We need an air-driven gripper with four jaws that close together on a centre and stay parallel. It's for customers who put small robots or pick-and-place slides on assembly cells and handle round or square parts up to 0.5 kg. The cells are indoors and clean, with filtered air. At 0.5 MPa I want 25 N from each jaw, measured 20 mm above the jaw tops, at least 2.5 mm of useful travel per jaw, and a stroke in 40 ms. It must still cycle at 0.2 MPa. Air can reach 0.6 MPa, and sooner or later someone will run one finger alone into a fixture at that pressure, so it has to survive that. Keep it within 55 mm diameter, 60 mm from wrist to jaw tops, and 280 g. A million cycles between greasings, please.

The wrist has two M4 screws opposite each other on a 29 mm circle, a 3 mm dowel a quarter turn from them on the same circle, and a 12 mm spigot 1.2 mm high. Fingers bolt to each jaw with two M3 screws 7 mm apart, in line with the travel, and a 2 mm cross key between them. Air comes through M5 fittings. Customers use 4 mm round C-slot switches to sense open and closed.

We'd sell about 1,000 a year at a middling price, so cost matters, but not ahead of the grip. We're a precision machine shop. Tooling has to stay cheap and carry over to the two- and three-jaw versions that will follow, and one fitter must be able to build it with hand tools and a small press.

## Design

**1. What the brief loads**

Two cases set the sizes.

- Normal grip: 25 N per jaw at 0.5 MPa, 20 mm above the jaw. Four jaws press with 100 N, twenty times the weight of 0.5 kg. With finger friction of only 0.1, that holds twice the weight.
- Crash: one jaw meets fixed work alone at 0.6 MPa and takes the piston's whole force.

The 20 mm overhang matters as much as the force, because it tips the jaw in its guide and the guide's friction then eats grip.

**2. One piston, four bell cranks**

One piston on the axis keeps the jaws in step. The question is how to turn its travel through 90 degrees.

A wedge on the rod is compact. For 2.7 mm of jaw travel from 4 mm of piston travel it slopes at 34 degrees, and at a friction of 0.15 its force ratio drops from 1.48 to 1.09. That leaves about 21 N at the finger, short of the target.

A bell crank turns on a 3 mm pin and loses about 6%. I use four, with arms of 10 mm to the rod and 6.75 mm to the jaw. The arms are at right angles and each works in a straight slot, so the ratio of 1.48 stays constant over the swing of 11.5 degrees each way.

**3. A 20 mm bore**

With an 8 mm rod, a 16 mm bore closes with 75 N at 0.5 MPa, or 28 N per jaw before friction, which takes over a third. That fails. A 20 mm bore gives 265 mm² × 0.5 MPa = 132 N, or 49 N per jaw before friction.

Taking 11 N of seal drag (an estimate), 6% in the levers and the guide's friction at a coefficient of 0.1 leaves about 30 N at the finger. At 0.15 it is about 25.6 N, where an arm of 7.5 mm to the jaw would leave 23 N, 2 N short. Grease and surface finish still decide the target.

Opening at 0.6 MPa, the piston pushes with 314 mm² × 0.6 = 188 N. One jaw alone then sees 188 × 10 / 6.75 = 279 N. This is the crash load.

**4. Where the pivots sit**

Pins could go straight through the head. Each hole would run about 26 mm in from the rim, pass 0.5 mm from a head screw's hole and need a plug.

Instead, a separate plate carries a raised cross whose arms are the forks. The pin holes are short and reamed in line through both cheeks. The head's pocket fits over the cross with 0.2 mm a side, so its walls shut in the pressed pins.

The plate also holds the rod's 10 mm guide, which puts pivots and guide in one piece. A two- or three-jaw head and plate can later go on the same cylinder profile, drilled to suit.

**5. Levers and rod sized for one jaw alone**

The levers are 16MnCr5, 3.04 mm thick. Six millimetres from the pivot the long arm is 4.1 mm wide: 188 N × 4 mm gives 89 MPa. Against a core that yields near 600 MPa, bending is mild. Contact is not: the 3.4 mm round nose and tip see about 1,160 and 1,410 MPa in line contact, so levers, jaws and the working end of the rod are hardened. Both round ends have 0.03 mm of play in their slots.

The rod is 420 stainless. Its neck is 3.8 mm because the noses come within 2.3 mm of the axis. Closing on one jaw, 159 N at 4.2 mm off-centre gives about 138 MPa in the neck, with bending and tension added.

The off-centre push when opening gives 188 × 4.2 / 23 = 34 N of side load. It acts on both the PTFE wear ring on the piston and the guide in the plate. The flange between them does not guide the rod.

**6. Jaws that resist tipping**

Each jaw slides in a T-slot: a 7 mm neck guides it sideways and a 12 mm foot takes the tipping. A tail runs 4 mm further inward, low enough to pass under the cover, which makes the foot 17 mm long without lengthening the finger face. In the crash the couple on floor and lips is 279 × 29.7 / 16 = 518 N. Spread over 5 mm of both lips, that bends a plain lip at about 30 MPa. Closing on one jaw lifts the inner end instead, with about 440 N, where the holes for the cover and head screws weaken the lips; that spot needs a test.

The tails are mitred, because square ones would collide at the centre when closed.

**7. The cylinder**

The body is a 29 mm length of extruded 6063-T6. The section brings the port flats and both C-slots, undercuts included, and suits the later versions. In aluminium the body weighs about 55 g; in steel it would be near 160 g and break the mass limit.

The bore is blind. Bosses on both ends of the piston land on the bore's floor and on the flange, so the levers don't act as stops. The bosses also keep air space in front of the ports.

A stroke in 40 ms is 100 mm/s, or about 11 litres a minute of free air. A 1 mm drilling passes roughly 45 at 0.5 MPa, so the user's throttles set the speed.

**8. Making**

- Body: sawn from profile, bored, drilled, tapped, hard anodised.
- Head and plate: 7075-T6, turned and milled, hard anodised. The crossing T-slots are cut in one clamping so that all four jaws share one floor.
- Jaws: milled and tapped soft, case-hardened except in the threads, then ground. Small undercuts give the wheel its run-out.
- Levers: laser-cut with stock on nose and tip, hardened, then ground from the pivot bore so that they interchange.
- Rod, piston, flange, retaining disc: turned. The rod is hardened above its stud and ground.
- Cover: laser-cut DC01 sheet, blackened.
- Bought: three nitrile O-rings, magnet ring, wear ring, four 3 × 10 pins, two 2.5 × 12 dowels, four M3 × 25 and four M2 × 5 screws.

**9. Air and switches**

Two M5 ports on one flat take the hoses: the lower opens, the upper closes. The magnet ring trips the customer's switches, one in each C-slot. There is no other wiring.

**10. Assembly and service**

1. Press the dowels 4.5 mm into the body. Fit the rings to the piston and the O-rings to the flange.
2. Pass the rod down through the plate. Slide each lever into the rod's neck and press in its pin.
3. From below, add the disc and flange, then screw on the piston, using the rod's slot and the piston's flats.
4. Push this unit into the greased bore, which leaves it on its open stop.
5. Push the jaws into the head until level with the rim. Lower the head: cross and dowels guide it before the lever tips enter the jaws.
6. Tighten the four head screws, grease the centre, fit the cover, then test for leaks, stroke and force.

For greasing, only the cover comes off.

**11. Check against the brief**

- Diameter 55 mm: met, 50 mm with the jaws open.
- Height 60 mm: met, 52 mm.
- Mass 280 g: met on an estimate of 240 g; to be weighed.
- Jaw travel 2.5 mm: to be tested before release, together with the grip. The short lever arm that the grip needs leaves 4 × 6.75 / 10 = 2.7 mm less an estimated 0.15 mm of backlash, or 2.55 mm.
- 25 N per jaw: to be tested. I expect 25.6 to 30 N. The low end has only 0.6 N to spare; with an arm of 7.5 mm to the jaw it would be 25.6 × 6.75 / 7.5 = 23 N, a miss.
- Payload 0.5 kg: to be tested with the grip. At 25.6 N and friction 0.1, the fingers hold 2.1 times the weight.
- Stroke in 40 ms: to be tested; the ports have about four times the flow.
- Cycling at 0.2 MPa: to be tested. There is 53 N to close against perhaps 22 N of seal break-away.
- One jaw alone at 0.6 MPa: to be tested. The contacts at nose and tip, the rod's neck and the inner ends of the slots' lips are the places to watch.
- A million cycles between greasings: to be tested.
- Parallel jaws: to be tested. The slots' 0.05 mm of play lets a finger lean about 0.1 mm at 20 mm; the brief gives no limit, so I have to ask for one.
- Wrist, fingers, ports, switches: the fits are met, with two M4 and a 3 mm dowel hole on a 29 mm circle, a 12 mm recess 1.5 mm deep for the 1.2 mm spigot, two M3 7 mm apart astride a 2 mm keyway, M5 ports and 4.2 mm C-slots for 4 mm switches; telling open from closed over 4 mm of piston travel is to be tested.
- Cost: not costed. A year's bodies use only about 80 kg of profile before saw loss, so the mill's minimum order may be several years' stock. Pieces, die and minimum order have to be quoted before release.
- Tooling that carries over: not shown until the two- and three-jaw heads and plates are drawn.
- One fitter, hand tools, small press: to be tried on the first build; only six pins are pressed.

The grip is lost if the air fails, and the part can fall on someone. The manual therefore calls for a pilot-operated check valve with a hand vent, in the customer's hose close to the upper port, to trap the closing air; how long the seals hold it, and whether the valve still opens at 0.2 MPa, has to be tested before release.

A trade-off I accept: there are no wipers, so this is for clean cells only.

Two more points stay open. Only the lever keeps a jaw in its slot; if it breaks, jaw and finger can slide out, so the head needs a second stop for each jaw, which isn't in the model yet. The switches slide in from the wrist end, so they may have to go in before the gripper is bolted on; I have to ask whether customers can work that way.

design.py (build123d, millimetres) builds the pieces and their assembly, and ends with product, the parts list, where each made piece names the folder of its shop programs. Its other words: bodies: what moves as one, the first standing still; joins: how the copies of a body hold; joints: a tree, each at 0 in the pose drawn; flexible: thin and springy; stops: copies that meet at the end of a range; loops: pins that close a linkage; order: each copy with the way it comes from, and how far; show: about six seconds of the product at work; stands: false if it is held, hung or bolted down; mounted: what a wall, door or bench holds; along: threaded on before the wire is fixed; yearly: how many are made in a year; spec: the ratings, loads, sizes and flows of such a product; drives: what moves each axis; tools: tool points with their payload.

FILE: design.py
"""Four-jaw pneumatic centring gripper: one piston moves four jaws through four bell cranks."""
import math

from build123d import *


UPWARD = (Align.CENTER, Align.CENTER, Align.MIN)
DOWNWARD = (Align.CENTER, Align.CENTER, Align.MAX)
QUARTERS = (0, 90, 180, 270)
LEAD_IN, LONG_LEAD_IN = 0.3, 0.5  # chamfers on edges and on the mouths of holes; the long one where pieces meet under the head
PLAY = 0.05  # running and pilot fits
COAT = 0.025  # what hard anodising takes from a fit
SLIP = 0.02  # round a dowel in a reamed hole
PITCH = {2: 0.4, 3: 0.5, 4: 0.7, 5: 0.8}  # ISO metric coarse
DRILL_ANGLE, SPOT_ANGLE = 140, 118

# Cylinder body
BODY_D, BODY_H = 38, 29
PORT_FLATS, GROOVE_FLATS = 36, 33
GROOVE_MOUTH = 4.2  # at the face; it narrows to the lips
C_SLOT_D, C_SLOT_LIPS, GROOVE_DEPTH = 4.2, 3, 4.4  # standard C-slot: a 4 mm round switch clamps against the lips
PORT_M, PORT_HEIGHTS, PORT_MOUTH = 5, (5.5, 21), 6  # ISO 16030 M5 ports: the lower opens, the upper closes
PORT_THREAD, PORT_DRILLED, ORIFICE_D = 5, 6.2, 1
BORE, FLOOR_Z = 20, 4  # blind bore, H7
SEAT_D, FLANGE_Z = 22, 23  # counterbore for flange and disc
END_FLOAT = 0.2  # under the flange, so that the plate closes on the body; air and piston press the flange up
SEAL_LEAD, SEAL_LEAD_ANGLE = 1.2, 20  # cones that lead the O-rings in
MOUNT_M, MOUNT_THREAD, MOUNT_DRILLED = 4, 8, 10  # wrist face: two M4 threads
MOUNT_PIN_D, MOUNT_PIN_DEPTH, MOUNT_PIN_DRILLED = 3, 5, 6  # wrist face: H7 hole for an ISO 8734 dowel
RECESS_D, RECESS_DEPTH = 12, 1.5  # wrist face: H8 centring recess

# Screws and dowels through head, plate and body
SCREW_M, SCREW_CIRCLE, SCREW_HEAD_D, SCREW_HEAD_H, SCREW_KEY = 3, 29, 5.5, 3, 2.5  # ISO 4762
SCREW_HOLE, COUNTERBORE_D, COUNTERBORE_DEPTH = 3.4, 6.2, 3.3
SCREW_L, SCREW_THREAD, SCREW_DRILLED = 25, 8.5, 10
DOWEL_D, DOWEL_L, DOWEL_RADIUS, DOWEL_ANGLE = 2.5, 12, 16.5, 28  # ISO 8734
DOWEL_PRESSED, DOWEL_TIGHT, DOWEL_HOLE_DEPTH, DOWEL_DRILLED = 4.5, 2.48, 5, 6
DOWEL_SLOT_L = 3.2  # plate and head each have a reamed hole for one dowel and a slot for the other

# Plate
PLATE_D, PLATE_H, PLATE_EDGE = 48, 4, 0.5
CROSS_D, CROSS_H, CROSS_R = 36, 5.5, 4.2  # a raised cross: each arm is the fork of a lever, and as wide as its pin is long
FORK_SLOT_W, POCKET_DEPTH, POCKET_END = 3.4, 2, 19  # the fork's slot runs on as a pocket, in which the lever is slid to the rod
FORK_LEAD_AT = 12  # the slot has a lead-in from this radius outward
GUIDE_D, GUIDE_BOSS_D, GUIDE_BOSS_H = 10, 14.6, 8.25  # H7 bore that guides the rod below and above its neck

# Guide head
HEAD_D, HEAD_H = 50, 17
SLOT_W, LIP_H, TEE_W, TEE_H = 7, 4, 12.6, 4.5
RELIEF_W, RELIEF_DEPTH = 5.6, 0.5
LEVER_SLOT_W, LEVER_SLOT_END = 5, 16
CROSS_GAP, CROSS_POCKET_L, CROSS_POCKET_R = 0.2, 40, 3.3  # the pocket over the plate's cross; its walls shut in the lever pins

# Jaws; a jaw's origin lies under its keyway
JAW_OPEN, JAW_L, JAW_PROUD, FOOT_W = 18.5, 13, 2, 12
KEYWAY_W, KEYWAY_DEPTH = 2, 1  # finger face: takes a DIN 6885 key 2 x 2
FINGER_M, FINGER_PITCH = 3, 7  # finger face: two M3 threads
FINGER_THREAD, FINGER_DRILLED = 4.5, 5.5
TAIL_L, TAIL_GAP, TAIL_MITRE = 4, 0.3, 2.3  # the tail runs on under the cover; its mitres clear the next jaw
NECK_LEAD, FOOT_LEAD = 1, 0.4  # chamfers that lead the neck between the lips and the foot under them
DRIVE_SLOT_DEPTH, DRIVE_SLOT_R = 3.1, 0.76
UNDERCUT_H, UNDERCUT_DEPTH = 0.8, 0.2  # run-out for the grinding wheel

# Cover
COVER_D, COVER_T = 20, 1.52  # 16 gauge sheet
NOTCH_W, NOTCH_AT, NOTCH_R = 7.6, 8.3, 0.5
COVER_M, COVER_CIRCLE, COVER_HOLE, COVER_SINK, COVER_KEY = 2, 15, 2.4, 4.48, 1.3  # ISO 10642
COVER_SCREW_L = 5

# Bell cranks
JAW_STROKE = 2.7  # before backlash
PIVOT_RADIUS, PIVOT_H = 14, 2.75  # from the axis, and above the plate
PIN_D, PIN_L, PIN_HOLE = 3, 10, 2.99  # ISO 8734 m6, pressed into the reamed holes of both cheeks of a fork
NOSE_ARM, TIP_ARM = 10, 6.75  # to the rod and to the jaw
LEVER_T, HUB_R, NOSE_D, ARM_END_W, WAIST_R = 3.04, 3.5, 3.4, 2, 1.7  # from 11 gauge sheet; nose and tip are ground
LEVER_BORE = 3.03  # ground, for a running fit on the pin
FORK_PLAY = 0.03  # of the nose in the rod's neck and of the tip in the jaw
OVERRUN = 0.4  # nose and tip stay free in their forks if the piston stops this much later

# Piston and its rings
PISTON_D, BOSS_D, BOSS_H, END_LAND, LAND = 19.75, 12, 2, 1, 0.8
BOSS_FLATS, BOSS_FLAT_H = 10, 1.8  # hold the piston while the rod is screwed in
WEAR_GROOVE, MAGNET_GROOVE, SEAL_GROOVE = (17.95, 2), (14.5, 2.5), (16.5, 2.5)  # root diameter and width; the wear ring has room for the coats, the sliding seal is squeezed 12%
MAGNET_D, RING_SPLIT = 19.4, 0.8
SOCKET_D, SOCKET_DEPTH, SOCKET_THREAD, SOCKET_DRILLED = 8, 2.5, 9.4, 10.8
PISTON_SEAL, ROD_SEAL, FLANGE_SEAL = (16, 2), (8, 1.5), (19, 1.5)  # ISO 3601 O-rings, bore and cord

# Rod
ROD_D = 7.94
STUD_M, STUD_L, STUD_RELIEF_D, STUD_RELIEF_W, STUD_LEAD = 5, 8, 3.8, 2, 0.6
COLLAR_H, NECK_D, NECK_R, CAP_H = 2, 3.8, 0.5, 2.5  # collar and cap run in the plate's guide
DRIVER_SLOT_W, DRIVER_SLOT_DEPTH = 1.2, 1

# Flange and retaining disc
FLANGE_H, GLAND_H, FLANGE_GLAND_D = 4, 2, 19.6
ROD_GLAND_D = 10.6  # the sliding seal is squeezed 11%
FLANGE_HOLE, DISC_HOLE = 8.1, 8.3  # both clear the rod

# Worked out from the sizes above
COATED_PLAY = PLAY + COAT
SEAT_Z = FLANGE_Z - END_FLOAT
HEAD_Z = BODY_H + PLATE_H
FACE_Z = HEAD_Z + HEAD_H
GUIDE_Z = HEAD_H - LIP_H - TEE_H  # the T-slots' floor, above the head's underside
JAW_W, FOOT_H, JAW_H = SLOT_W - COATED_PLAY, TEE_H - COATED_PLAY, TEE_H + LIP_H + JAW_PROUD
TAIL_H = TEE_H + LIP_H - TAIL_GAP
JAW_Z = HEAD_Z + GUIDE_Z + COATED_PLAY / 2
COLLAR_D = GUIDE_D - COATED_PLAY
HEAD_HOLE, CROSS_POCKET_DEPTH = GUIDE_BOSS_D + 2 * CROSS_GAP, CROSS_H + CROSS_GAP
PIVOT_Z = HEAD_Z + PIVOT_H
RATIO = NOSE_ARM / TIP_ARM
STROKE = JAW_STROKE * RATIO  # of the piston
SWING = math.degrees(math.asin(JAW_STROKE / 2 / TIP_ARM))  # each way from mid stroke
GROUND_SWING = math.degrees(math.asin((STROKE / 2 + OVERRUN) / NOSE_ARM))
NOSE_REACH, TIP_REACH = (arm * math.cos(math.radians(SWING)) for arm in (NOSE_ARM, TIP_ARM))
FORK_W = NOSE_D + FORK_PLAY  # the rod's neck and the jaw's drive slot
DRIVE_SLOT_X = PIVOT_RADIUS + JAW_STROKE / 2 - JAW_OPEN
PISTON_Z = FLOOR_Z + STROKE
PISTON_H = FLANGE_Z - PISTON_Z
WEAR_AT = BOSS_H + END_LAND
MAGNET_AT = WEAR_AT + WEAR_GROOVE[1] + LAND
SEAL_AT = MAGNET_AT + MAGNET_GROOVE[1] + LAND
SKIRT_TOP = SEAL_AT + SEAL_GROOVE[1] + END_LAND
PISTON_GROOVES = ((WEAR_AT, *WEAR_GROOVE), (MAGNET_AT, *MAGNET_GROOVE), (SEAL_AT, *SEAL_GROOVE))
ROD_Z = FLANGE_Z - SOCKET_DEPTH
NOSE_Z = PIVOT_Z + STROKE / 2
NECK_AT = NOSE_Z - FORK_W / 2 - ROD_Z
ROD_TOP = NECK_AT + FORK_W + CAP_H
FLANGE_D = SEAT_D - COATED_PLAY
DISC_Z = FLANGE_Z + FLANGE_H
DISC_H = BODY_H - DISC_Z
SEAL_FLARE = SEAL_LEAD * math.tan(math.radians(SEAL_LEAD_ANGLE))


def polar(radius, angle):
    return radius * math.cos(math.radians(angle)), radius * math.sin(math.radians(angle))


SCREWS = [polar(SCREW_CIRCLE / 2, a + 45) for a in QUARTERS]
MOUNTS, MOUNT_PIN = SCREWS[::2], SCREWS[3]
DOWELS = [polar(DOWEL_RADIUS, DOWEL_ANGLE + a) for a in QUARTERS[::2]]
COVER_SCREWS = [polar(COVER_CIRCLE / 2, a + 45) for a in QUARTERS]
FINGER_HOLES = [(-FINGER_PITCH / 2, 0), (FINGER_PITCH / 2, 0)]
LEVER_ARMS = ((TIP_ARM, 90), (NOSE_ARM, 180))  # length and direction, at mid stroke


def from_above(points, z):
    return [Location((x, y, z)) for x, y in points]


def from_below(points):
    return [Location((x, y, 0), (180, 0, 0)) for x, y in points]


def point_of(d, angle=DRILL_ANGLE):
    """The height of a drill's point."""
    return d / 2 / math.tan(math.radians(angle / 2))


def bored(d, depth, mouth=None):
    """A hole with a chamfered mouth, down from each current location."""
    Cylinder(d / 2, depth, align=DOWNWARD, mode=Mode.SUBTRACT)
    mouth = mouth or d + 2 * LEAD_IN
    Cone(d / 2, mouth / 2, (mouth - d) / 2, align=DOWNWARD, mode=Mode.SUBTRACT)


def drilled(d, depth):
    """A blind hole that ends in the drill's point."""
    Cylinder(d / 2, depth, align=DOWNWARD, mode=Mode.SUBTRACT)
    with Locations((0, 0, -depth)):
        Cone(0, d / 2, point_of(d), align=DOWNWARD, mode=Mode.SUBTRACT)


def tapped(m, thread, depth, mouth=None):
    """A blind coarse thread over its tapping drill."""
    drilled(m - PITCH[m], depth)
    bored(m, thread, mouth)


def pilot_of(d):
    """The drill that goes before a reamer."""
    return round(d - 0.2, 1)


def reamed(d, depth, drill_depth):
    """A blind dowel hole over its drill."""
    drilled(pilot_of(d), drill_depth)
    bored(d, depth)


def rims(part, d, *heights):
    """The circular edges of that diameter about the z axis, at those heights."""
    return [e for e in part.edges().filter_by(GeomType.CIRCLE)
            if abs(2 * e.radius - d) < 1e-4 and any((e.arc_center - Vector(0, 0, z)).length < 1e-4 for z in heights)]


def dowel_slot(angle):
    with BuildSketch() as slot:
        with Locations(polar(DOWEL_RADIUS, angle)):
            SlotOverall(DOWEL_SLOT_L, DOWEL_D + COATED_PLAY, rotation=angle)
    return slot.sketch


def body_outline():
    with BuildSketch() as outline:
        Circle(BODY_D / 2)
        Rectangle(PORT_FLATS, GROOVE_FLATS, mode=Mode.INTERSECT)
    return outline.sketch


def switch_grooves():
    with BuildSketch() as grooves:
        with PolarLocations(GROOVE_FLATS / 2, 2, start_angle=90):
            RegularPolygon(GROOVE_MOUTH / 2, 4)
            Rectangle(GROOVE_DEPTH, C_SLOT_LIPS)
            with Locations((C_SLOT_D / 2 - GROOVE_DEPTH, 0)):
                Circle(C_SLOT_D / 2)
    return grooves.sketch


def cross_outline():
    with BuildSketch() as cross:
        for angle in QUARTERS[:2]:
            Rectangle(2 * CROSS_D, PIN_L, rotation=angle)
        fillet(cross.vertices().sort_by_distance((0, 0))[:4], CROSS_R)
        Circle(CROSS_D / 2, mode=Mode.INTERSECT)
    return cross.sketch


def cross_pocket():
    with BuildSketch() as pocket:
        for angle in QUARTERS[:2]:
            RectangleRounded(CROSS_POCKET_L, PIN_L + 2 * CROSS_GAP, CROSS_POCKET_R, rotation=angle)
        fillet(pocket.vertices().sort_by_distance((0, 0))[:4], CROSS_R - CROSS_GAP)
    return pocket.sketch


def make_body():
    with BuildPart() as body:
        extrude(body_outline(), BODY_H)
        chamfer(body.edges().group_by(Axis.Z)[0], LEAD_IN)
        extrude(switch_grooves(), BODY_H, mode=Mode.SUBTRACT)
        with BuildSketch(Plane.XZ):  # the bore and the flange's seat
            Polygon((0, FLOOR_Z), (BORE / 2, FLOOR_Z), (BORE / 2, SEAT_Z - SEAL_LEAD), (BORE / 2 + SEAL_FLARE, SEAT_Z), (SEAT_D / 2, SEAT_Z),
                    (SEAT_D / 2, BODY_H - SEAL_LEAD), (SEAT_D / 2 + SEAL_FLARE, BODY_H), (0, BODY_H), align=None)
        revolve(axis=Axis.Z, mode=Mode.SUBTRACT)
        with Locations(*[Location((-PORT_FLATS / 2, 0, z), (0, -90, 0)) for z in PORT_HEIGHTS]):
            tapped(PORT_M, PORT_THREAD, PORT_DRILLED, PORT_MOUTH)
            Cylinder(ORIFICE_D / 2, PORT_FLATS / 2, align=DOWNWARD, mode=Mode.SUBTRACT)
        with Locations(*from_above(SCREWS, BODY_H)):
            tapped(SCREW_M, SCREW_THREAD, SCREW_DRILLED)
        with Locations(*from_above(DOWELS, BODY_H)):
            reamed(DOWEL_TIGHT, DOWEL_HOLE_DEPTH, DOWEL_DRILLED)
        with Locations(*from_below(MOUNTS)):
            tapped(MOUNT_M, MOUNT_THREAD, MOUNT_DRILLED)
        with Locations(*from_below([MOUNT_PIN])):
            reamed(MOUNT_PIN_D, MOUNT_PIN_DEPTH, MOUNT_PIN_DRILLED)
        with Locations(*from_below([(0, 0)])):
            bored(RECESS_D, RECESS_DEPTH)
    return body.part


def make_plate():
    """It carries the four pivots and the rod's guide."""
    cross_top, boss_top = PLATE_H + CROSS_H, PLATE_H + GUIDE_BOSS_H
    with BuildPart() as plate:
        Cylinder(PLATE_D / 2, PLATE_H, align=UPWARD)
        extrude(cross_outline(), cross_top)
        Cylinder(GUIDE_BOSS_D / 2, boss_top, align=UPWARD)
        chamfer(rims(plate, PLATE_D, 0), PLATE_EDGE)
        chamfer(rims(plate, GUIDE_BOSS_D, boss_top), LONG_LEAD_IN)
        with Locations((0, 0, boss_top)):
            bored(GUIDE_D, boss_top)
        with BuildSketch(Plane.XY.offset(PLATE_H - POCKET_DEPTH)):  # the forks' slots
            for angle in QUARTERS[:2]:
                SlotCenterToCenter(2 * POCKET_END, FORK_SLOT_W, rotation=angle)
        extrude(amount=boss_top, mode=Mode.SUBTRACT)
        with BuildSketch(Plane.XY.offset(cross_top)):  # their lead-ins
            with PolarLocations((FORK_LEAD_AT + POCKET_END) / 2, 4):
                SlotCenterToCenter(POCKET_END - FORK_LEAD_AT, FORK_SLOT_W + 2 * LEAD_IN)
        extrude(amount=-2 * LEAD_IN, taper=45, mode=Mode.SUBTRACT)
        mouth = PIN_D + 2 * LEAD_IN
        with Locations(*[Rot(0, 0, angle) * Location((x, -PIN_L / 2, PLATE_H + PIVOT_H), (90, 0, 0)) for angle in QUARTERS[:2] for x in (PIVOT_RADIUS, -PIVOT_RADIUS)]):
            Cylinder(PIN_HOLE / 2, PIN_L, align=DOWNWARD, mode=Mode.SUBTRACT)
            Cone(0, mouth / 2, point_of(mouth, SPOT_ANGLE), align=DOWNWARD, mode=Mode.SUBTRACT)
        extrude(dowel_slot(DOWEL_ANGLE + 180), PLATE_H, mode=Mode.SUBTRACT)
        chamfer(plate.faces().sort_by(Axis.Z)[0].inner_wires().sort_by_distance(DOWELS[1])[0].edges(), LEAD_IN)
        with Locations(*from_below(DOWELS[:1])):
            bored(DOWEL_D + SLIP, PLATE_H)
        with Locations(*from_above(SCREWS, PLATE_H)):
            bored(SCREW_HOLE, PLATE_H)
    return plate.part


def make_head():
    with BuildPart() as head:
        Cylinder(HEAD_D / 2, HEAD_H, align=UPWARD)
        chamfer(rims(head, HEAD_D, 0, HEAD_H), LEAD_IN)
        extrude(dowel_slot(DOWEL_ANGLE + 180), DOWEL_HOLE_DEPTH, mode=Mode.SUBTRACT)
        chamfer(head.faces().sort_by(Axis.Z)[0].inner_wires().edges(), LEAD_IN)
        extrude(cross_pocket(), CROSS_POCKET_DEPTH, mode=Mode.SUBTRACT)
        chamfer(head.faces().sort_by(Axis.Z)[0].inner_wires().sort_by(SortBy.LENGTH)[-1].edges(), LONG_LEAD_IN)
        with BuildSketch():  # room for the guide's boss and the levers' tips
            Circle(HEAD_HOLE / 2)
            for angle in QUARTERS[:2]:
                SlotCenterToCenter(2 * LEVER_SLOT_END, LEVER_SLOT_W, rotation=angle)
        extrude(amount=GUIDE_Z, mode=Mode.SUBTRACT)
        with BuildSketch(Plane.YZ, Plane.XZ) as slots:  # two crossing T-slots
            with Locations((0, GUIDE_Z)):
                Rectangle(TEE_W, TEE_H, align=(Align.CENTER, Align.MIN))
                Rectangle(SLOT_W, TEE_H + LIP_H, align=(Align.CENTER, Align.MIN))
                Rectangle(RELIEF_W, RELIEF_DEPTH, align=(Align.CENTER, Align.MAX))
            lips = [v for v in slots.vertices().group_by(Axis.Y)[-2] if abs(v.X) < (SLOT_W + TEE_W) / 4]
            chamfer(lips, LEAD_IN)  # clears the root of the jaw's neck
        extrude(amount=HEAD_D / 2, both=True, mode=Mode.SUBTRACT)
        with Locations(*from_above(SCREWS, HEAD_H)):
            Hole(SCREW_HOLE / 2)
            bored(COUNTERBORE_D, COUNTERBORE_DEPTH)
        with Locations(*from_above(COVER_SCREWS, HEAD_H)):
            bored(COVER_M, LIP_H, COVER_HOLE)
        with Locations(*from_below(DOWELS[:1])):
            reamed(DOWEL_D + SLIP, DOWEL_HOLE_DEPTH, DOWEL_DRILLED)
    return head.part


def make_jaw():
    with BuildPart() as jaw:
        with Locations((-TAIL_L / 2, 0)):
            Box(JAW_L + TAIL_L, FOOT_W, FOOT_H, align=UPWARD)
        chamfer(jaw.edges().filter_by(Axis.Z).group_by(Axis.X)[0], TAIL_MITRE)
        chamfer(jaw.faces().sort_by(Axis.Z)[-1].edges().group_by(Axis.X)[1], FOOT_LEAD)  # along both mitres
        chamfer(jaw.faces().sort_by(Axis.Z)[0].edges().sort_by(Axis.X)[0], LEAD_IN)  # leads the sole onto the floor
        with BuildSketch(Plane.XY.offset(FOOT_H)) as neck:
            with Locations((-TAIL_L / 2, 0)):
                Rectangle(JAW_L + TAIL_L, JAW_W)
            chamfer(neck.vertices().group_by(Axis.X)[0], NECK_LEAD)
        extrude(amount=TAIL_H - FOOT_H)
        Box(JAW_L, JAW_W, JAW_H, align=UPWARD)
        with Locations((-JAW_OPEN, 0)):  # the outer end follows the head's rim
            Cylinder(HEAD_D / 2, JAW_H, rotation=(0, 0, 180), align=UPWARD, mode=Mode.INTERSECT)
        chamfer(jaw.edges().group_by(Axis.Z)[-1], LEAD_IN)
        with Locations(*[(0, side * JAW_W / 2, FOOT_H) for side in (1, -1)]):
            Box(2 * JAW_L, 2 * UNDERCUT_DEPTH, UNDERCUT_H, align=UPWARD, mode=Mode.SUBTRACT)
        with Locations((0, 0, JAW_H)):
            Box(KEYWAY_W, FOOT_W, KEYWAY_DEPTH, align=DOWNWARD, mode=Mode.SUBTRACT)
        with BuildSketch(Plane.XZ):  # the slot for the lever's tip
            with Locations((DRIVE_SLOT_X, 0)):
                RectangleRounded(FORK_W, 2 * DRIVE_SLOT_DEPTH, DRIVE_SLOT_R)
                RegularPolygon(FORK_W / 2 + LONG_LEAD_IN, 4)
        extrude(amount=FOOT_W / 2, both=True, mode=Mode.SUBTRACT)
        with Locations(*from_above(FINGER_HOLES, JAW_H)):
            tapped(FINGER_M, FINGER_THREAD, FINGER_DRILLED)
    return jaw.part


def lever_outline(end_d=NOSE_D):
    """The pivot is the origin; the tip points to +y, the nose to -x."""
    with BuildSketch() as outline:
        Circle(HUB_R)
        for arm, angle in LEVER_ARMS:
            reach, spread = math.hypot(arm, ARM_END_W / 2), math.degrees(math.atan(ARM_END_W / 2 / arm))
            tangent = spread + math.degrees(math.acos(HUB_R / reach))
            Polygon(polar(HUB_R, angle - tangent), polar(reach, angle - spread), polar(reach, angle + spread), polar(HUB_R, angle + tangent), align=None)
            with Locations(polar(arm, angle)):
                Circle(end_d / 2)
        fillet([v for v in outline.vertices() if Vector(v).length > HUB_R + 0.1], WAIST_R)
    return outline.sketch


def make_lever():
    with BuildPart() as lever:
        extrude(lever_outline(), LEVER_T)
        with Locations(*from_above([(0, 0)], LEVER_T), *from_below([(0, 0)])):
            bored(LEVER_BORE, LEVER_T)
    return lever.part


def make_piston():
    with BuildPart() as piston:
        with BuildSketch(Plane.XZ):
            Rectangle(BOSS_D / 2, PISTON_H, align=Align.MIN)
            with Locations((0, BOSS_H)):
                Rectangle(PISTON_D / 2, SKIRT_TOP - BOSS_H, align=Align.MIN)
            for at, root, width in PISTON_GROOVES:
                with Locations((root / 2, at)):
                    Rectangle(BORE, width, align=Align.MIN, mode=Mode.SUBTRACT)
        revolve(axis=Axis.Z)
        chamfer(rims(piston, BOSS_D, 0, PISTON_H) + rims(piston, PISTON_D, BOSS_H, SKIRT_TOP), LEAD_IN)
        with PolarLocations(BOSS_FLATS / 2, 2):
            Box(BOSS_D, BOSS_D, BOSS_FLAT_H, align=(Align.MIN, Align.CENTER, Align.MIN), mode=Mode.SUBTRACT)
        with Locations((0, 0, PISTON_H)):
            bored(SOCKET_D, SOCKET_DEPTH)
        with Locations((0, 0, PISTON_H - SOCKET_DEPTH)):  # blind, so that no air passes along the thread
            tapped(STUD_M, SOCKET_THREAD, SOCKET_DRILLED)
    return piston.part


def make_rod():
    """The origin is the shoulder that seats in the piston; the stud is turned in by the slot in the cap."""
    with BuildPart() as rod:
        with BuildSketch(Plane.XZ):
            for d, low, high in ((STUD_M, -STUD_L, -STUD_RELIEF_W), (STUD_RELIEF_D, -STUD_RELIEF_W, 0), (ROD_D, 0, NECK_AT - COLLAR_H),
                                 (COLLAR_D, NECK_AT - COLLAR_H, NECK_AT), (NECK_D, NECK_AT, NECK_AT + FORK_W), (COLLAR_D, NECK_AT + FORK_W, ROD_TOP)):
                with Locations((0, low)):
                    Rectangle(d / 2, high - low, align=Align.MIN)
            Polygon((ROD_D / 2 - SEAL_FLARE, 0), (ROD_D / 2, 0), (ROD_D / 2, SEAL_LEAD), align=None, mode=Mode.SUBTRACT)  # leads into the rod seal
        revolve(axis=Axis.Z)
        fillet(rims(rod, NECK_D, NECK_AT, NECK_AT + FORK_W) + rims(rod, STUD_RELIEF_D, -STUD_RELIEF_W, 0), NECK_R)
        chamfer(rims(rod, STUD_M, -STUD_L), STUD_LEAD)
        chamfer(rims(rod, COLLAR_D, NECK_AT - COLLAR_H, ROD_TOP), LEAD_IN)
        with Locations((0, 0, ROD_TOP)):
            Box(COLLAR_D, DRIVER_SLOT_W, DRIVER_SLOT_DEPTH, align=DOWNWARD, mode=Mode.SUBTRACT)
    return rod.part


def make_flange():
    with BuildPart() as flange:
        Cylinder(FLANGE_D / 2, FLANGE_H - GLAND_H, align=UPWARD)
        Cylinder(FLANGE_GLAND_D / 2, FLANGE_H, align=UPWARD)
        chamfer(rims(flange, FLANGE_D, 0) + rims(flange, FLANGE_GLAND_D, FLANGE_H), LEAD_IN)
        with Locations((0, 0, FLANGE_H)):
            bored(ROD_GLAND_D, GLAND_H)
        with Locations((0, 0, FLANGE_H - GLAND_H)):
            bored(FLANGE_HOLE, FLANGE_H)
    return flange.part


def make_retaining_disc():
    with BuildPart() as disc:
        Cylinder(FLANGE_D / 2, DISC_H, align=UPWARD)
        chamfer(rims(disc, FLANGE_D, 0, DISC_H), LEAD_IN)
        with Locations((0, 0, DISC_H)):
            bored(DISC_HOLE, DISC_H)
    return disc.part


def cover_outline():
    with BuildSketch() as outline:
        Circle(COVER_D / 2)
        with PolarLocations(NOTCH_AT + NOTCH_W / 2, 4):
            RectangleRounded(NOTCH_W, NOTCH_W, NOTCH_R, mode=Mode.SUBTRACT)
    return outline.sketch


def make_cover():
    with BuildPart() as cover:
        extrude(cover_outline(), COVER_T)
        with Locations(*from_above(COVER_SCREWS, COVER_T)):
            bored(COVER_HOLE, COVER_T, COVER_SINK)
    return cover.part


def hex_socket(z, key, depth):
    with BuildSketch(Plane.XY.offset(z)) as socket:
        RegularPolygon(key / 2, 6, major_radius=False)
    return extrude(socket.sketch, -depth, mode=Mode.SUBTRACT)


def make_head_screw():
    with BuildPart() as screw:
        Cylinder(SCREW_HEAD_D / 2, SCREW_HEAD_H, align=UPWARD)
        Cylinder(SCREW_M / 2, SCREW_L, align=DOWNWARD)
        chamfer(rims(screw, SCREW_HEAD_D, SCREW_HEAD_H) + rims(screw, SCREW_M, -SCREW_L), LEAD_IN)
        hex_socket(SCREW_HEAD_H, SCREW_KEY, 0.55 * SCREW_HEAD_H)
    return screw.part


def make_cover_screw():
    with BuildPart() as screw:
        Cone(COVER_M / 2, COVER_SINK / 2, (COVER_SINK - COVER_M) / 2, align=DOWNWARD)
        Cylinder(COVER_M / 2, COVER_SCREW_L, align=DOWNWARD)
        chamfer(rims(screw, COVER_M, -COVER_SCREW_L), PITCH[COVER_M] / 2)
        hex_socket(0, COVER_KEY, 0.45 * COVER_M)
    return screw.part


def hardened_pin(d, length):
    """ISO 8734, with its 15 degree lead on z = 0."""
    lead = d / 6
    with BuildPart() as pin:
        with Locations((0, 0, lead)):
            Cylinder(d / 2, length - lead, align=UPWARD)
        fillet(rims(pin, d, length), 0.08 * d)
        Cone(d / 2 - lead * math.tan(math.radians(15)), d / 2, lead, align=UPWARD)
    return pin.part


def make_lever_pin():
    return hardened_pin(PIN_D, PIN_L)


def make_dowel():
    return hardened_pin(DOWEL_D, DOWEL_L)


def o_ring(bore, cord):
    with BuildPart() as ring:
        Torus((bore + cord) / 2, cord / 2)
    return ring.part


def make_piston_seal():
    return o_ring(*PISTON_SEAL)


def make_rod_seal():
    return o_ring(*ROD_SEAL)


def make_flange_seal():
    return o_ring(*FLANGE_SEAL)


def split_ring(outer, inner, width):
    with BuildPart() as ring:
        with BuildSketch():
            Circle(outer / 2)
            Circle(inner / 2, mode=Mode.SUBTRACT)
            Rectangle(outer, RING_SPLIT, align=(Align.MIN, Align.CENTER), mode=Mode.SUBTRACT)
        extrude(amount=width - 2 * PLAY)
    return ring.part


def make_magnet_ring():
    return split_ring(MAGNET_D, *MAGNET_GROOVE)


def make_wear_ring():
    return split_ring(BORE - PLAY, *WEAR_GROOVE)


def radial(angle, radius, z):
    return [*polar(radius, angle), z]


def at_pivot(angle, length):
    """Centres a piece of that length on the pivot under the jaw at that angle, its z along the pin."""
    return Rot(0, 0, angle) * Location((PIVOT_RADIUS, length / 2, PIVOT_Z), (90, 0, 0))


def pin_at(angle):
    """Opposite pins go in from the same side, lead first."""
    return Rot(0, 0, angle % 180) * Location((PIVOT_RADIUS if angle < 180 else -PIVOT_RADIUS, PIN_L / 2, PIVOT_Z), (90, 0, 0))


if __name__ == "__main__":
    jaw, lever, lever_pin, dowel = make_jaw(), make_lever(), make_lever_pin(), make_dowel()
    head_screw, cover_screw = make_head_screw(), make_cover_screw()
    assembly = Compound(children=[
        Location((0, 0, 0)) * make_body(),  # Body-1
        Location((0, 0, PISTON_Z)) * make_piston(),  # Piston-1
        Location((0, 0, PISTON_Z + SEAL_AT + SEAL_GROOVE[1] / 2)) * make_piston_seal(),  # Piston seal-1
        Location((0, 0, PISTON_Z + MAGNET_AT + PLAY)) * make_magnet_ring(),  # Magnet ring-1
        Location((0, 0, PISTON_Z + WEAR_AT + PLAY)) * make_wear_ring(),  # Wear ring-1
        Location((0, 0, ROD_Z)) * make_rod(),  # Rod-1
        Location((0, 0, FLANGE_Z)) * make_flange(),  # Flange-1
        Location((0, 0, DISC_Z - GLAND_H / 2)) * make_flange_seal(),  # Flange seal-1
        Location((0, 0, DISC_Z - GLAND_H / 2)) * make_rod_seal(),  # Rod seal-1
        Location((0, 0, DISC_Z)) * make_retaining_disc(),  # Retaining disc-1
        *[place * dowel for place in from_above(DOWELS, BODY_H - DOWEL_PRESSED)],  # Dowel
        Location((0, 0, BODY_H)) * make_plate(),  # Plate-1
        *[at_pivot(a, LEVER_T) * Rot(0, 0, -SWING) * lever for a in QUARTERS],  # Lever
        *[pin_at(a) * lever_pin for a in QUARTERS],  # Lever pin
        Location((0, 0, HEAD_Z)) * make_head(),  # Head-1
        *[Location(radial(a, JAW_OPEN, JAW_Z), (0, 0, a)) * jaw for a in QUARTERS],  # Jaw
        *[place * head_screw for place in from_above(SCREWS, FACE_Z - COUNTERBORE_DEPTH)],  # Head screw
        Location((0, 0, FACE_Z)) * make_cover(),  # Cover-1
        *[place * cover_screw for place in from_above(COVER_SCREWS, FACE_Z + COVER_T)],  # Cover screw
    ])

# Air: 0.2 to 0.6 MPa from the host's 5/2 valve, through the two ports. There is no electric part:
# the magnet trips the host's own 24 V C-slot switches, which slide into the body's grooves from the base.
# The host's hose has a pilot-operated check valve with a hand vent close to the upper port, to trap the closing air.
# Grease: lithium soap NLGI 2 that suits NBR, 0.5 g in all, on bore, seals, rod, guide, pins, noses, tips and T-slots.
# The air needs no oil; every million cycles the cover is taken off, and T-slots and levers are greased again.
RATED_MPA, MOST_MPA, STROKE_SECONDS = 0.5, 0.6, 0.04
GRIP_N, GRIP_Z = 25, FACE_Z + JAW_PROUD + 20  # of each jaw at the rated pressure, greased, after seal drag and friction, 20 mm out along the user's finger
PAYLOAD_KG = 0.5  # at the rated pressure, where the four jaws grip with twenty times its weight
BACKLASH = 0.15  # what the play at nose, pivot, tip and guides takes from a jaw's stroke
OPENING_AREA, CLOSING_AREA = math.pi / 4 * BORE**2, math.pi / 4 * (BORE**2 - ROD_D**2)
JAWS = list(enumerate(QUARTERS, 1))
ABOVE, BELOW = [0, 0, 1], [0, 0, -1]


def outward(angle):
    return radial(angle, 1, 0)


def along_pin(angle):
    return radial(angle - 90, 1, 0)


def copies(name, count=4):
    return [f"{name}-{k}" for k in range(1, count + 1)]


product = {
    "name": "Four-jaw pneumatic centring gripper",
    "yearly": 1000,
    "pieces": {
        "Body": {"folder": "body", "material": "aluminium 6063-T6", "finish": "#dedbd0 anodised aluminium"},
        "Plate": {"folder": "plate", "material": "aluminium 7075-T6", "finish": "#b4b2ad anodised aluminium"},
        "Head": {"folder": "head", "material": "aluminium 7075-T6", "finish": "#b4b2ad anodised aluminium"},
        "Jaw": {"folder": "jaw", "material": "case-hardening steel 16MnCr5", "finish": "blackened steel"},
        "Cover": {"folder": "cover", "material": "steel DC01", "finish": "blackened steel"},
        "Lever": {"folder": "lever", "material": "case-hardening steel 16MnCr5", "finish": "blackened steel"},
        "Piston": {"folder": "piston", "material": "aluminium 6061-T6", "finish": "anodised aluminium",
                   "threads": [{"male": False, "d": STUD_M, "pitch": PITCH[STUD_M], "from": [0, 0, PISTON_H - SOCKET_DEPTH], "to": [0, 0, PISTON_H - SOCKET_DEPTH - SOCKET_THREAD]}]},
        "Rod": {"folder": "rod", "material": "stainless steel 420", "finish": "stainless steel",
                "threads": [{"male": True, "d": STUD_M, "pitch": PITCH[STUD_M], "from": [0, 0, -STUD_RELIEF_W], "to": [0, 0, -STUD_L]}]},
        "Flange": {"folder": "flange", "material": "aluminium 6061-T6", "finish": "anodised aluminium"},
        "Retaining disc": {"folder": "retaining_disc", "material": "stainless steel 303", "finish": "stainless steel"},
        "Piston seal": {"bought": "ORING {}x{}".format(*PISTON_SEAL), "material": "rubber NBR", "finish": "black rubber"},
        "Rod seal": {"bought": "ORING {}x{}".format(*ROD_SEAL), "material": "rubber NBR", "finish": "black rubber"},
        "Flange seal": {"bought": "ORING {}x{}".format(*FLANGE_SEAL), "material": "rubber NBR", "finish": "black rubber"},
        "Magnet ring": {"bought": "split piston magnet ring 19.4 x 14.5 x 2.4, rubber-bonded ferrite", "material": "rubber NBR, ferrite filled", "finish": "dark brown rubber", "grams": 1.1},
        "Wear ring": {"bought": "split piston wear ring 20 x 18 x 1.9, PTFE", "material": "PTFE", "finish": "white plastic", "grams": 0.25, "flexible": True},
        "Lever pin": {"bought": f"hardened dowel pin {PIN_D} m6 x {PIN_L}, steel, ISO 8734", "material": "hardened steel, 60 HRC", "finish": "ground steel", "grams": 0.55},
        "Dowel": {"bought": f"hardened dowel pin {DOWEL_D} m6 x {DOWEL_L}, steel, ISO 8734", "material": "hardened steel, 60 HRC", "finish": "ground steel", "grams": 0.46},
        "Head screw": {"bought": f"ISO4762 M{SCREW_M}x{SCREW_L}", "finish": "stainless steel"},
        "Cover screw": {"bought": f"ISO10642 M{COVER_M}x{COVER_SCREW_L}", "finish": "stainless steel"},
    },
    "bodies": {
        "housing": ["Body-1", "Plate-1", "Head-1"],
        "piston": ["Piston-1", "Rod-1", "Piston seal-1", "Magnet ring-1", "Wear ring-1"],
        **{f"lever {k}": [f"Lever-{k}"] for k, a in JAWS},
        **{f"jaw {k}": [f"Jaw-{k}"] for k, a in JAWS},
    },
    # Thread locker also holds the rod's stud (1.5 N m), the head screws (0.8 N m) and the cover screws
    "joins": [*[[name, "Body-1", "press"] for name in copies("Dowel", 2)], *[[name, "Plate-1", "press"] for name in copies("Lever pin")]],
    "joints": [
        {"name": "piston", "type": "slide", "on": "housing", "moves": "piston", "at": [0, 0, FLANGE_Z], "axis": ABOVE, "range": [-STROKE, 0]},  # it is also free to turn
        *[{"name": f"lever {k}", "type": "hinge", "on": "housing", "moves": f"lever {k}", "at": radial(a, PIVOT_RADIUS, PIVOT_Z), "axis": along_pin(a), "range": [0, 2 * SWING]} for k, a in JAWS],
        *[{"name": f"jaw {k}", "type": "slide", "on": "housing", "moves": f"jaw {k}", "at": radial(a, JAW_OPEN, JAW_Z + FOOT_H / 2), "axis": outward(a), "range": [-JAW_STROKE, 0]} for k, a in JAWS],
    ],
    "loops": [  # nose and tip have play in their forks
        *[{"type": "slot", "between": ["piston", f"lever {k}"], "at": radial(a, PIVOT_RADIUS - NOSE_REACH, NOSE_Z), "axis": along_pin(a), "along": outward(a)} for k, a in JAWS],
        *[{"type": "slot", "between": [f"jaw {k}", f"lever {k}"], "at": radial(a, JAW_OPEN + DRIVE_SLOT_X, PIVOT_Z + TIP_REACH), "axis": along_pin(a), "along": ABOVE} for k, a in JAWS],
    ],
    "stops": [
        {"joint": "piston", "at": 0, "between": ["Piston-1", "Flange-1"]},
        {"joint": "piston", "at": -STROKE, "between": ["Piston-1", "Body-1"]},
    ],
    # The forces are those of closing; opening gives a fifth more. The speed is set by the host's throttles
    "drives": [{"joint": "piston", "by": ["Body-1", "Piston-1"], "rated": round(RATED_MPA * CLOSING_AREA), "peak": round(MOST_MPA * CLOSING_AREA), "speed": STROKE / STROKE_SECONDS, "brake": False}],
    # All four jaws share the payload, which the user's fingers hold on the axis
    "tools": [{"on": "Jaw-1", "at": [0, 0, GRIP_Z], "payload_kg": PAYLOAD_KG}],
    "order": [
        {"put": ["Body-1"]},
        {"put": copies("Dowel", 2), "from": ABOVE, "travel": 20},
        {"group": "piston", "steps": [
            {"put": ["Piston-1"]},
            # The two split rings are spread, and the greased seal is stretched, over the skirt into their grooves
            {"put": ["Magnet ring-1"], "from": ABOVE, "travel": 15},
            {"put": ["Wear ring-1"], "from": BELOW, "travel": 10},
            {"put": ["Piston seal-1"], "from": ABOVE, "travel": 10},
        ]},
        {"group": "gland", "steps": [{"put": ["Flange-1"]}, {"put": ["Flange seal-1", "Rod seal-1"], "from": ABOVE, "travel": 10}]},
        {"group": "drive", "steps": [
            {"put": ["Plate-1"]},
            {"put": ["Rod-1"], "from": ABOVE, "travel": 35},  # its stud stands on a stop in the plate's nest
            # Each greased lever is slid into the rod's neck and pinned before the next; the far cheek is backed while the pin is pressed flush
            *[step for k, a in JAWS for step in (
                {"put": [f"Lever-{k}"], "path": [radial(a, JAW_STROKE, 0), [0, 0, 15]]},
                {"put": [f"Lever pin-{k}"], "from": along_pin(a % 180), "travel": 30})],
            {"put": ["Retaining disc-1"], "from": BELOW, "travel": 20},
            {"put": ["@gland"], "from": BELOW, "travel": 20},
            {"put": ["@piston"], "from": BELOW, "travel": 15},  # it is screwed on
        ]},
        {"put": ["@drive"], "from": ABOVE, "travel": 30},  # this leaves the piston on its upper stop, and the four tips in the open position
        # The greased jaws are pushed in until the pusher lands on the rim, which is their open position
        {"group": "guide head", "steps": [{"put": ["Head-1"]}, *[{"put": [f"Jaw-{k}"], "from": outward(a), "travel": 20} for k, a in JAWS]]},
        # Cross and dowels guide the head before the tips reach the jaws; a round tip draws in a jaw that is up to 1.5 mm off
        {"put": ["@guide head"], "from": ABOVE, "travel": 20},
        {"put": copies("Head screw"), "from": ABOVE, "travel": 35},
        {"put": ["Cover-1"], "from": ABOVE, "travel": 10},
        {"put": copies("Cover screw"), "from": ABOVE, "travel": 10},
    ],
    "show": [
        {"move": {"piston": -STROKE}, "seconds": 1.2},
        {"move": {"piston": 0}, "seconds": 1.2},
        {"move": {"piston": -STROKE}, "seconds": 0.6},
        {"move": {"piston": 0}, "seconds": 0.6},
        {"move": {"piston": -STROKE}, "seconds": 1.2},
        {"move": {"piston": 0}, "seconds": 1.2},
    ],
    "stands": False,
    "mounted": ["Body-1"],
    "spec": {
        "size": [HEAD_D, HEAD_D, FACE_Z + JAW_PROUD],
        "grams": 240,
        "mates": [["Body-1", f"M{PORT_M}"], ["Body-1", f"M{MOUNT_M}"], ["Jaw-1", f"M{FINGER_M}"]],
        # Each jaw gets a quarter of the piston's force
        "work": [{"drive": "piston", "by": "fluid", "out": f"jaw {k}", "travel": JAW_STROKE - BACKLASH, "newtons": GRIP_N, "rated": round(RATED_MPA * CLOSING_AREA / len(JAWS))} for k, a in JAWS],
        # A jaw that meets fixed work before the others takes the piston's whole force through its lever, closing or opening.
        "loads": [{"in": "Body-1", "bar": 10 * MOST_MPA},
                  *[{"on": "Jaw-1", "newtons": round(MOST_MPA * area * RATIO), "way": outward(a), "at": [JAW_OPEN, 0, GRIP_Z]} for area, a in ((CLOSING_AREA, 0), (OPENING_AREA, 180))]],
        "flows": [{"of": "air", "bar": 10 * MOST_MPA, "in": [1 - PORT_FLATS / 2, 0, z], "out": [-(BORE + BOSS_D) / 4, 0, z], "bore": ORIFICE_D} for z in PORT_HEIGHTS],
    },
}
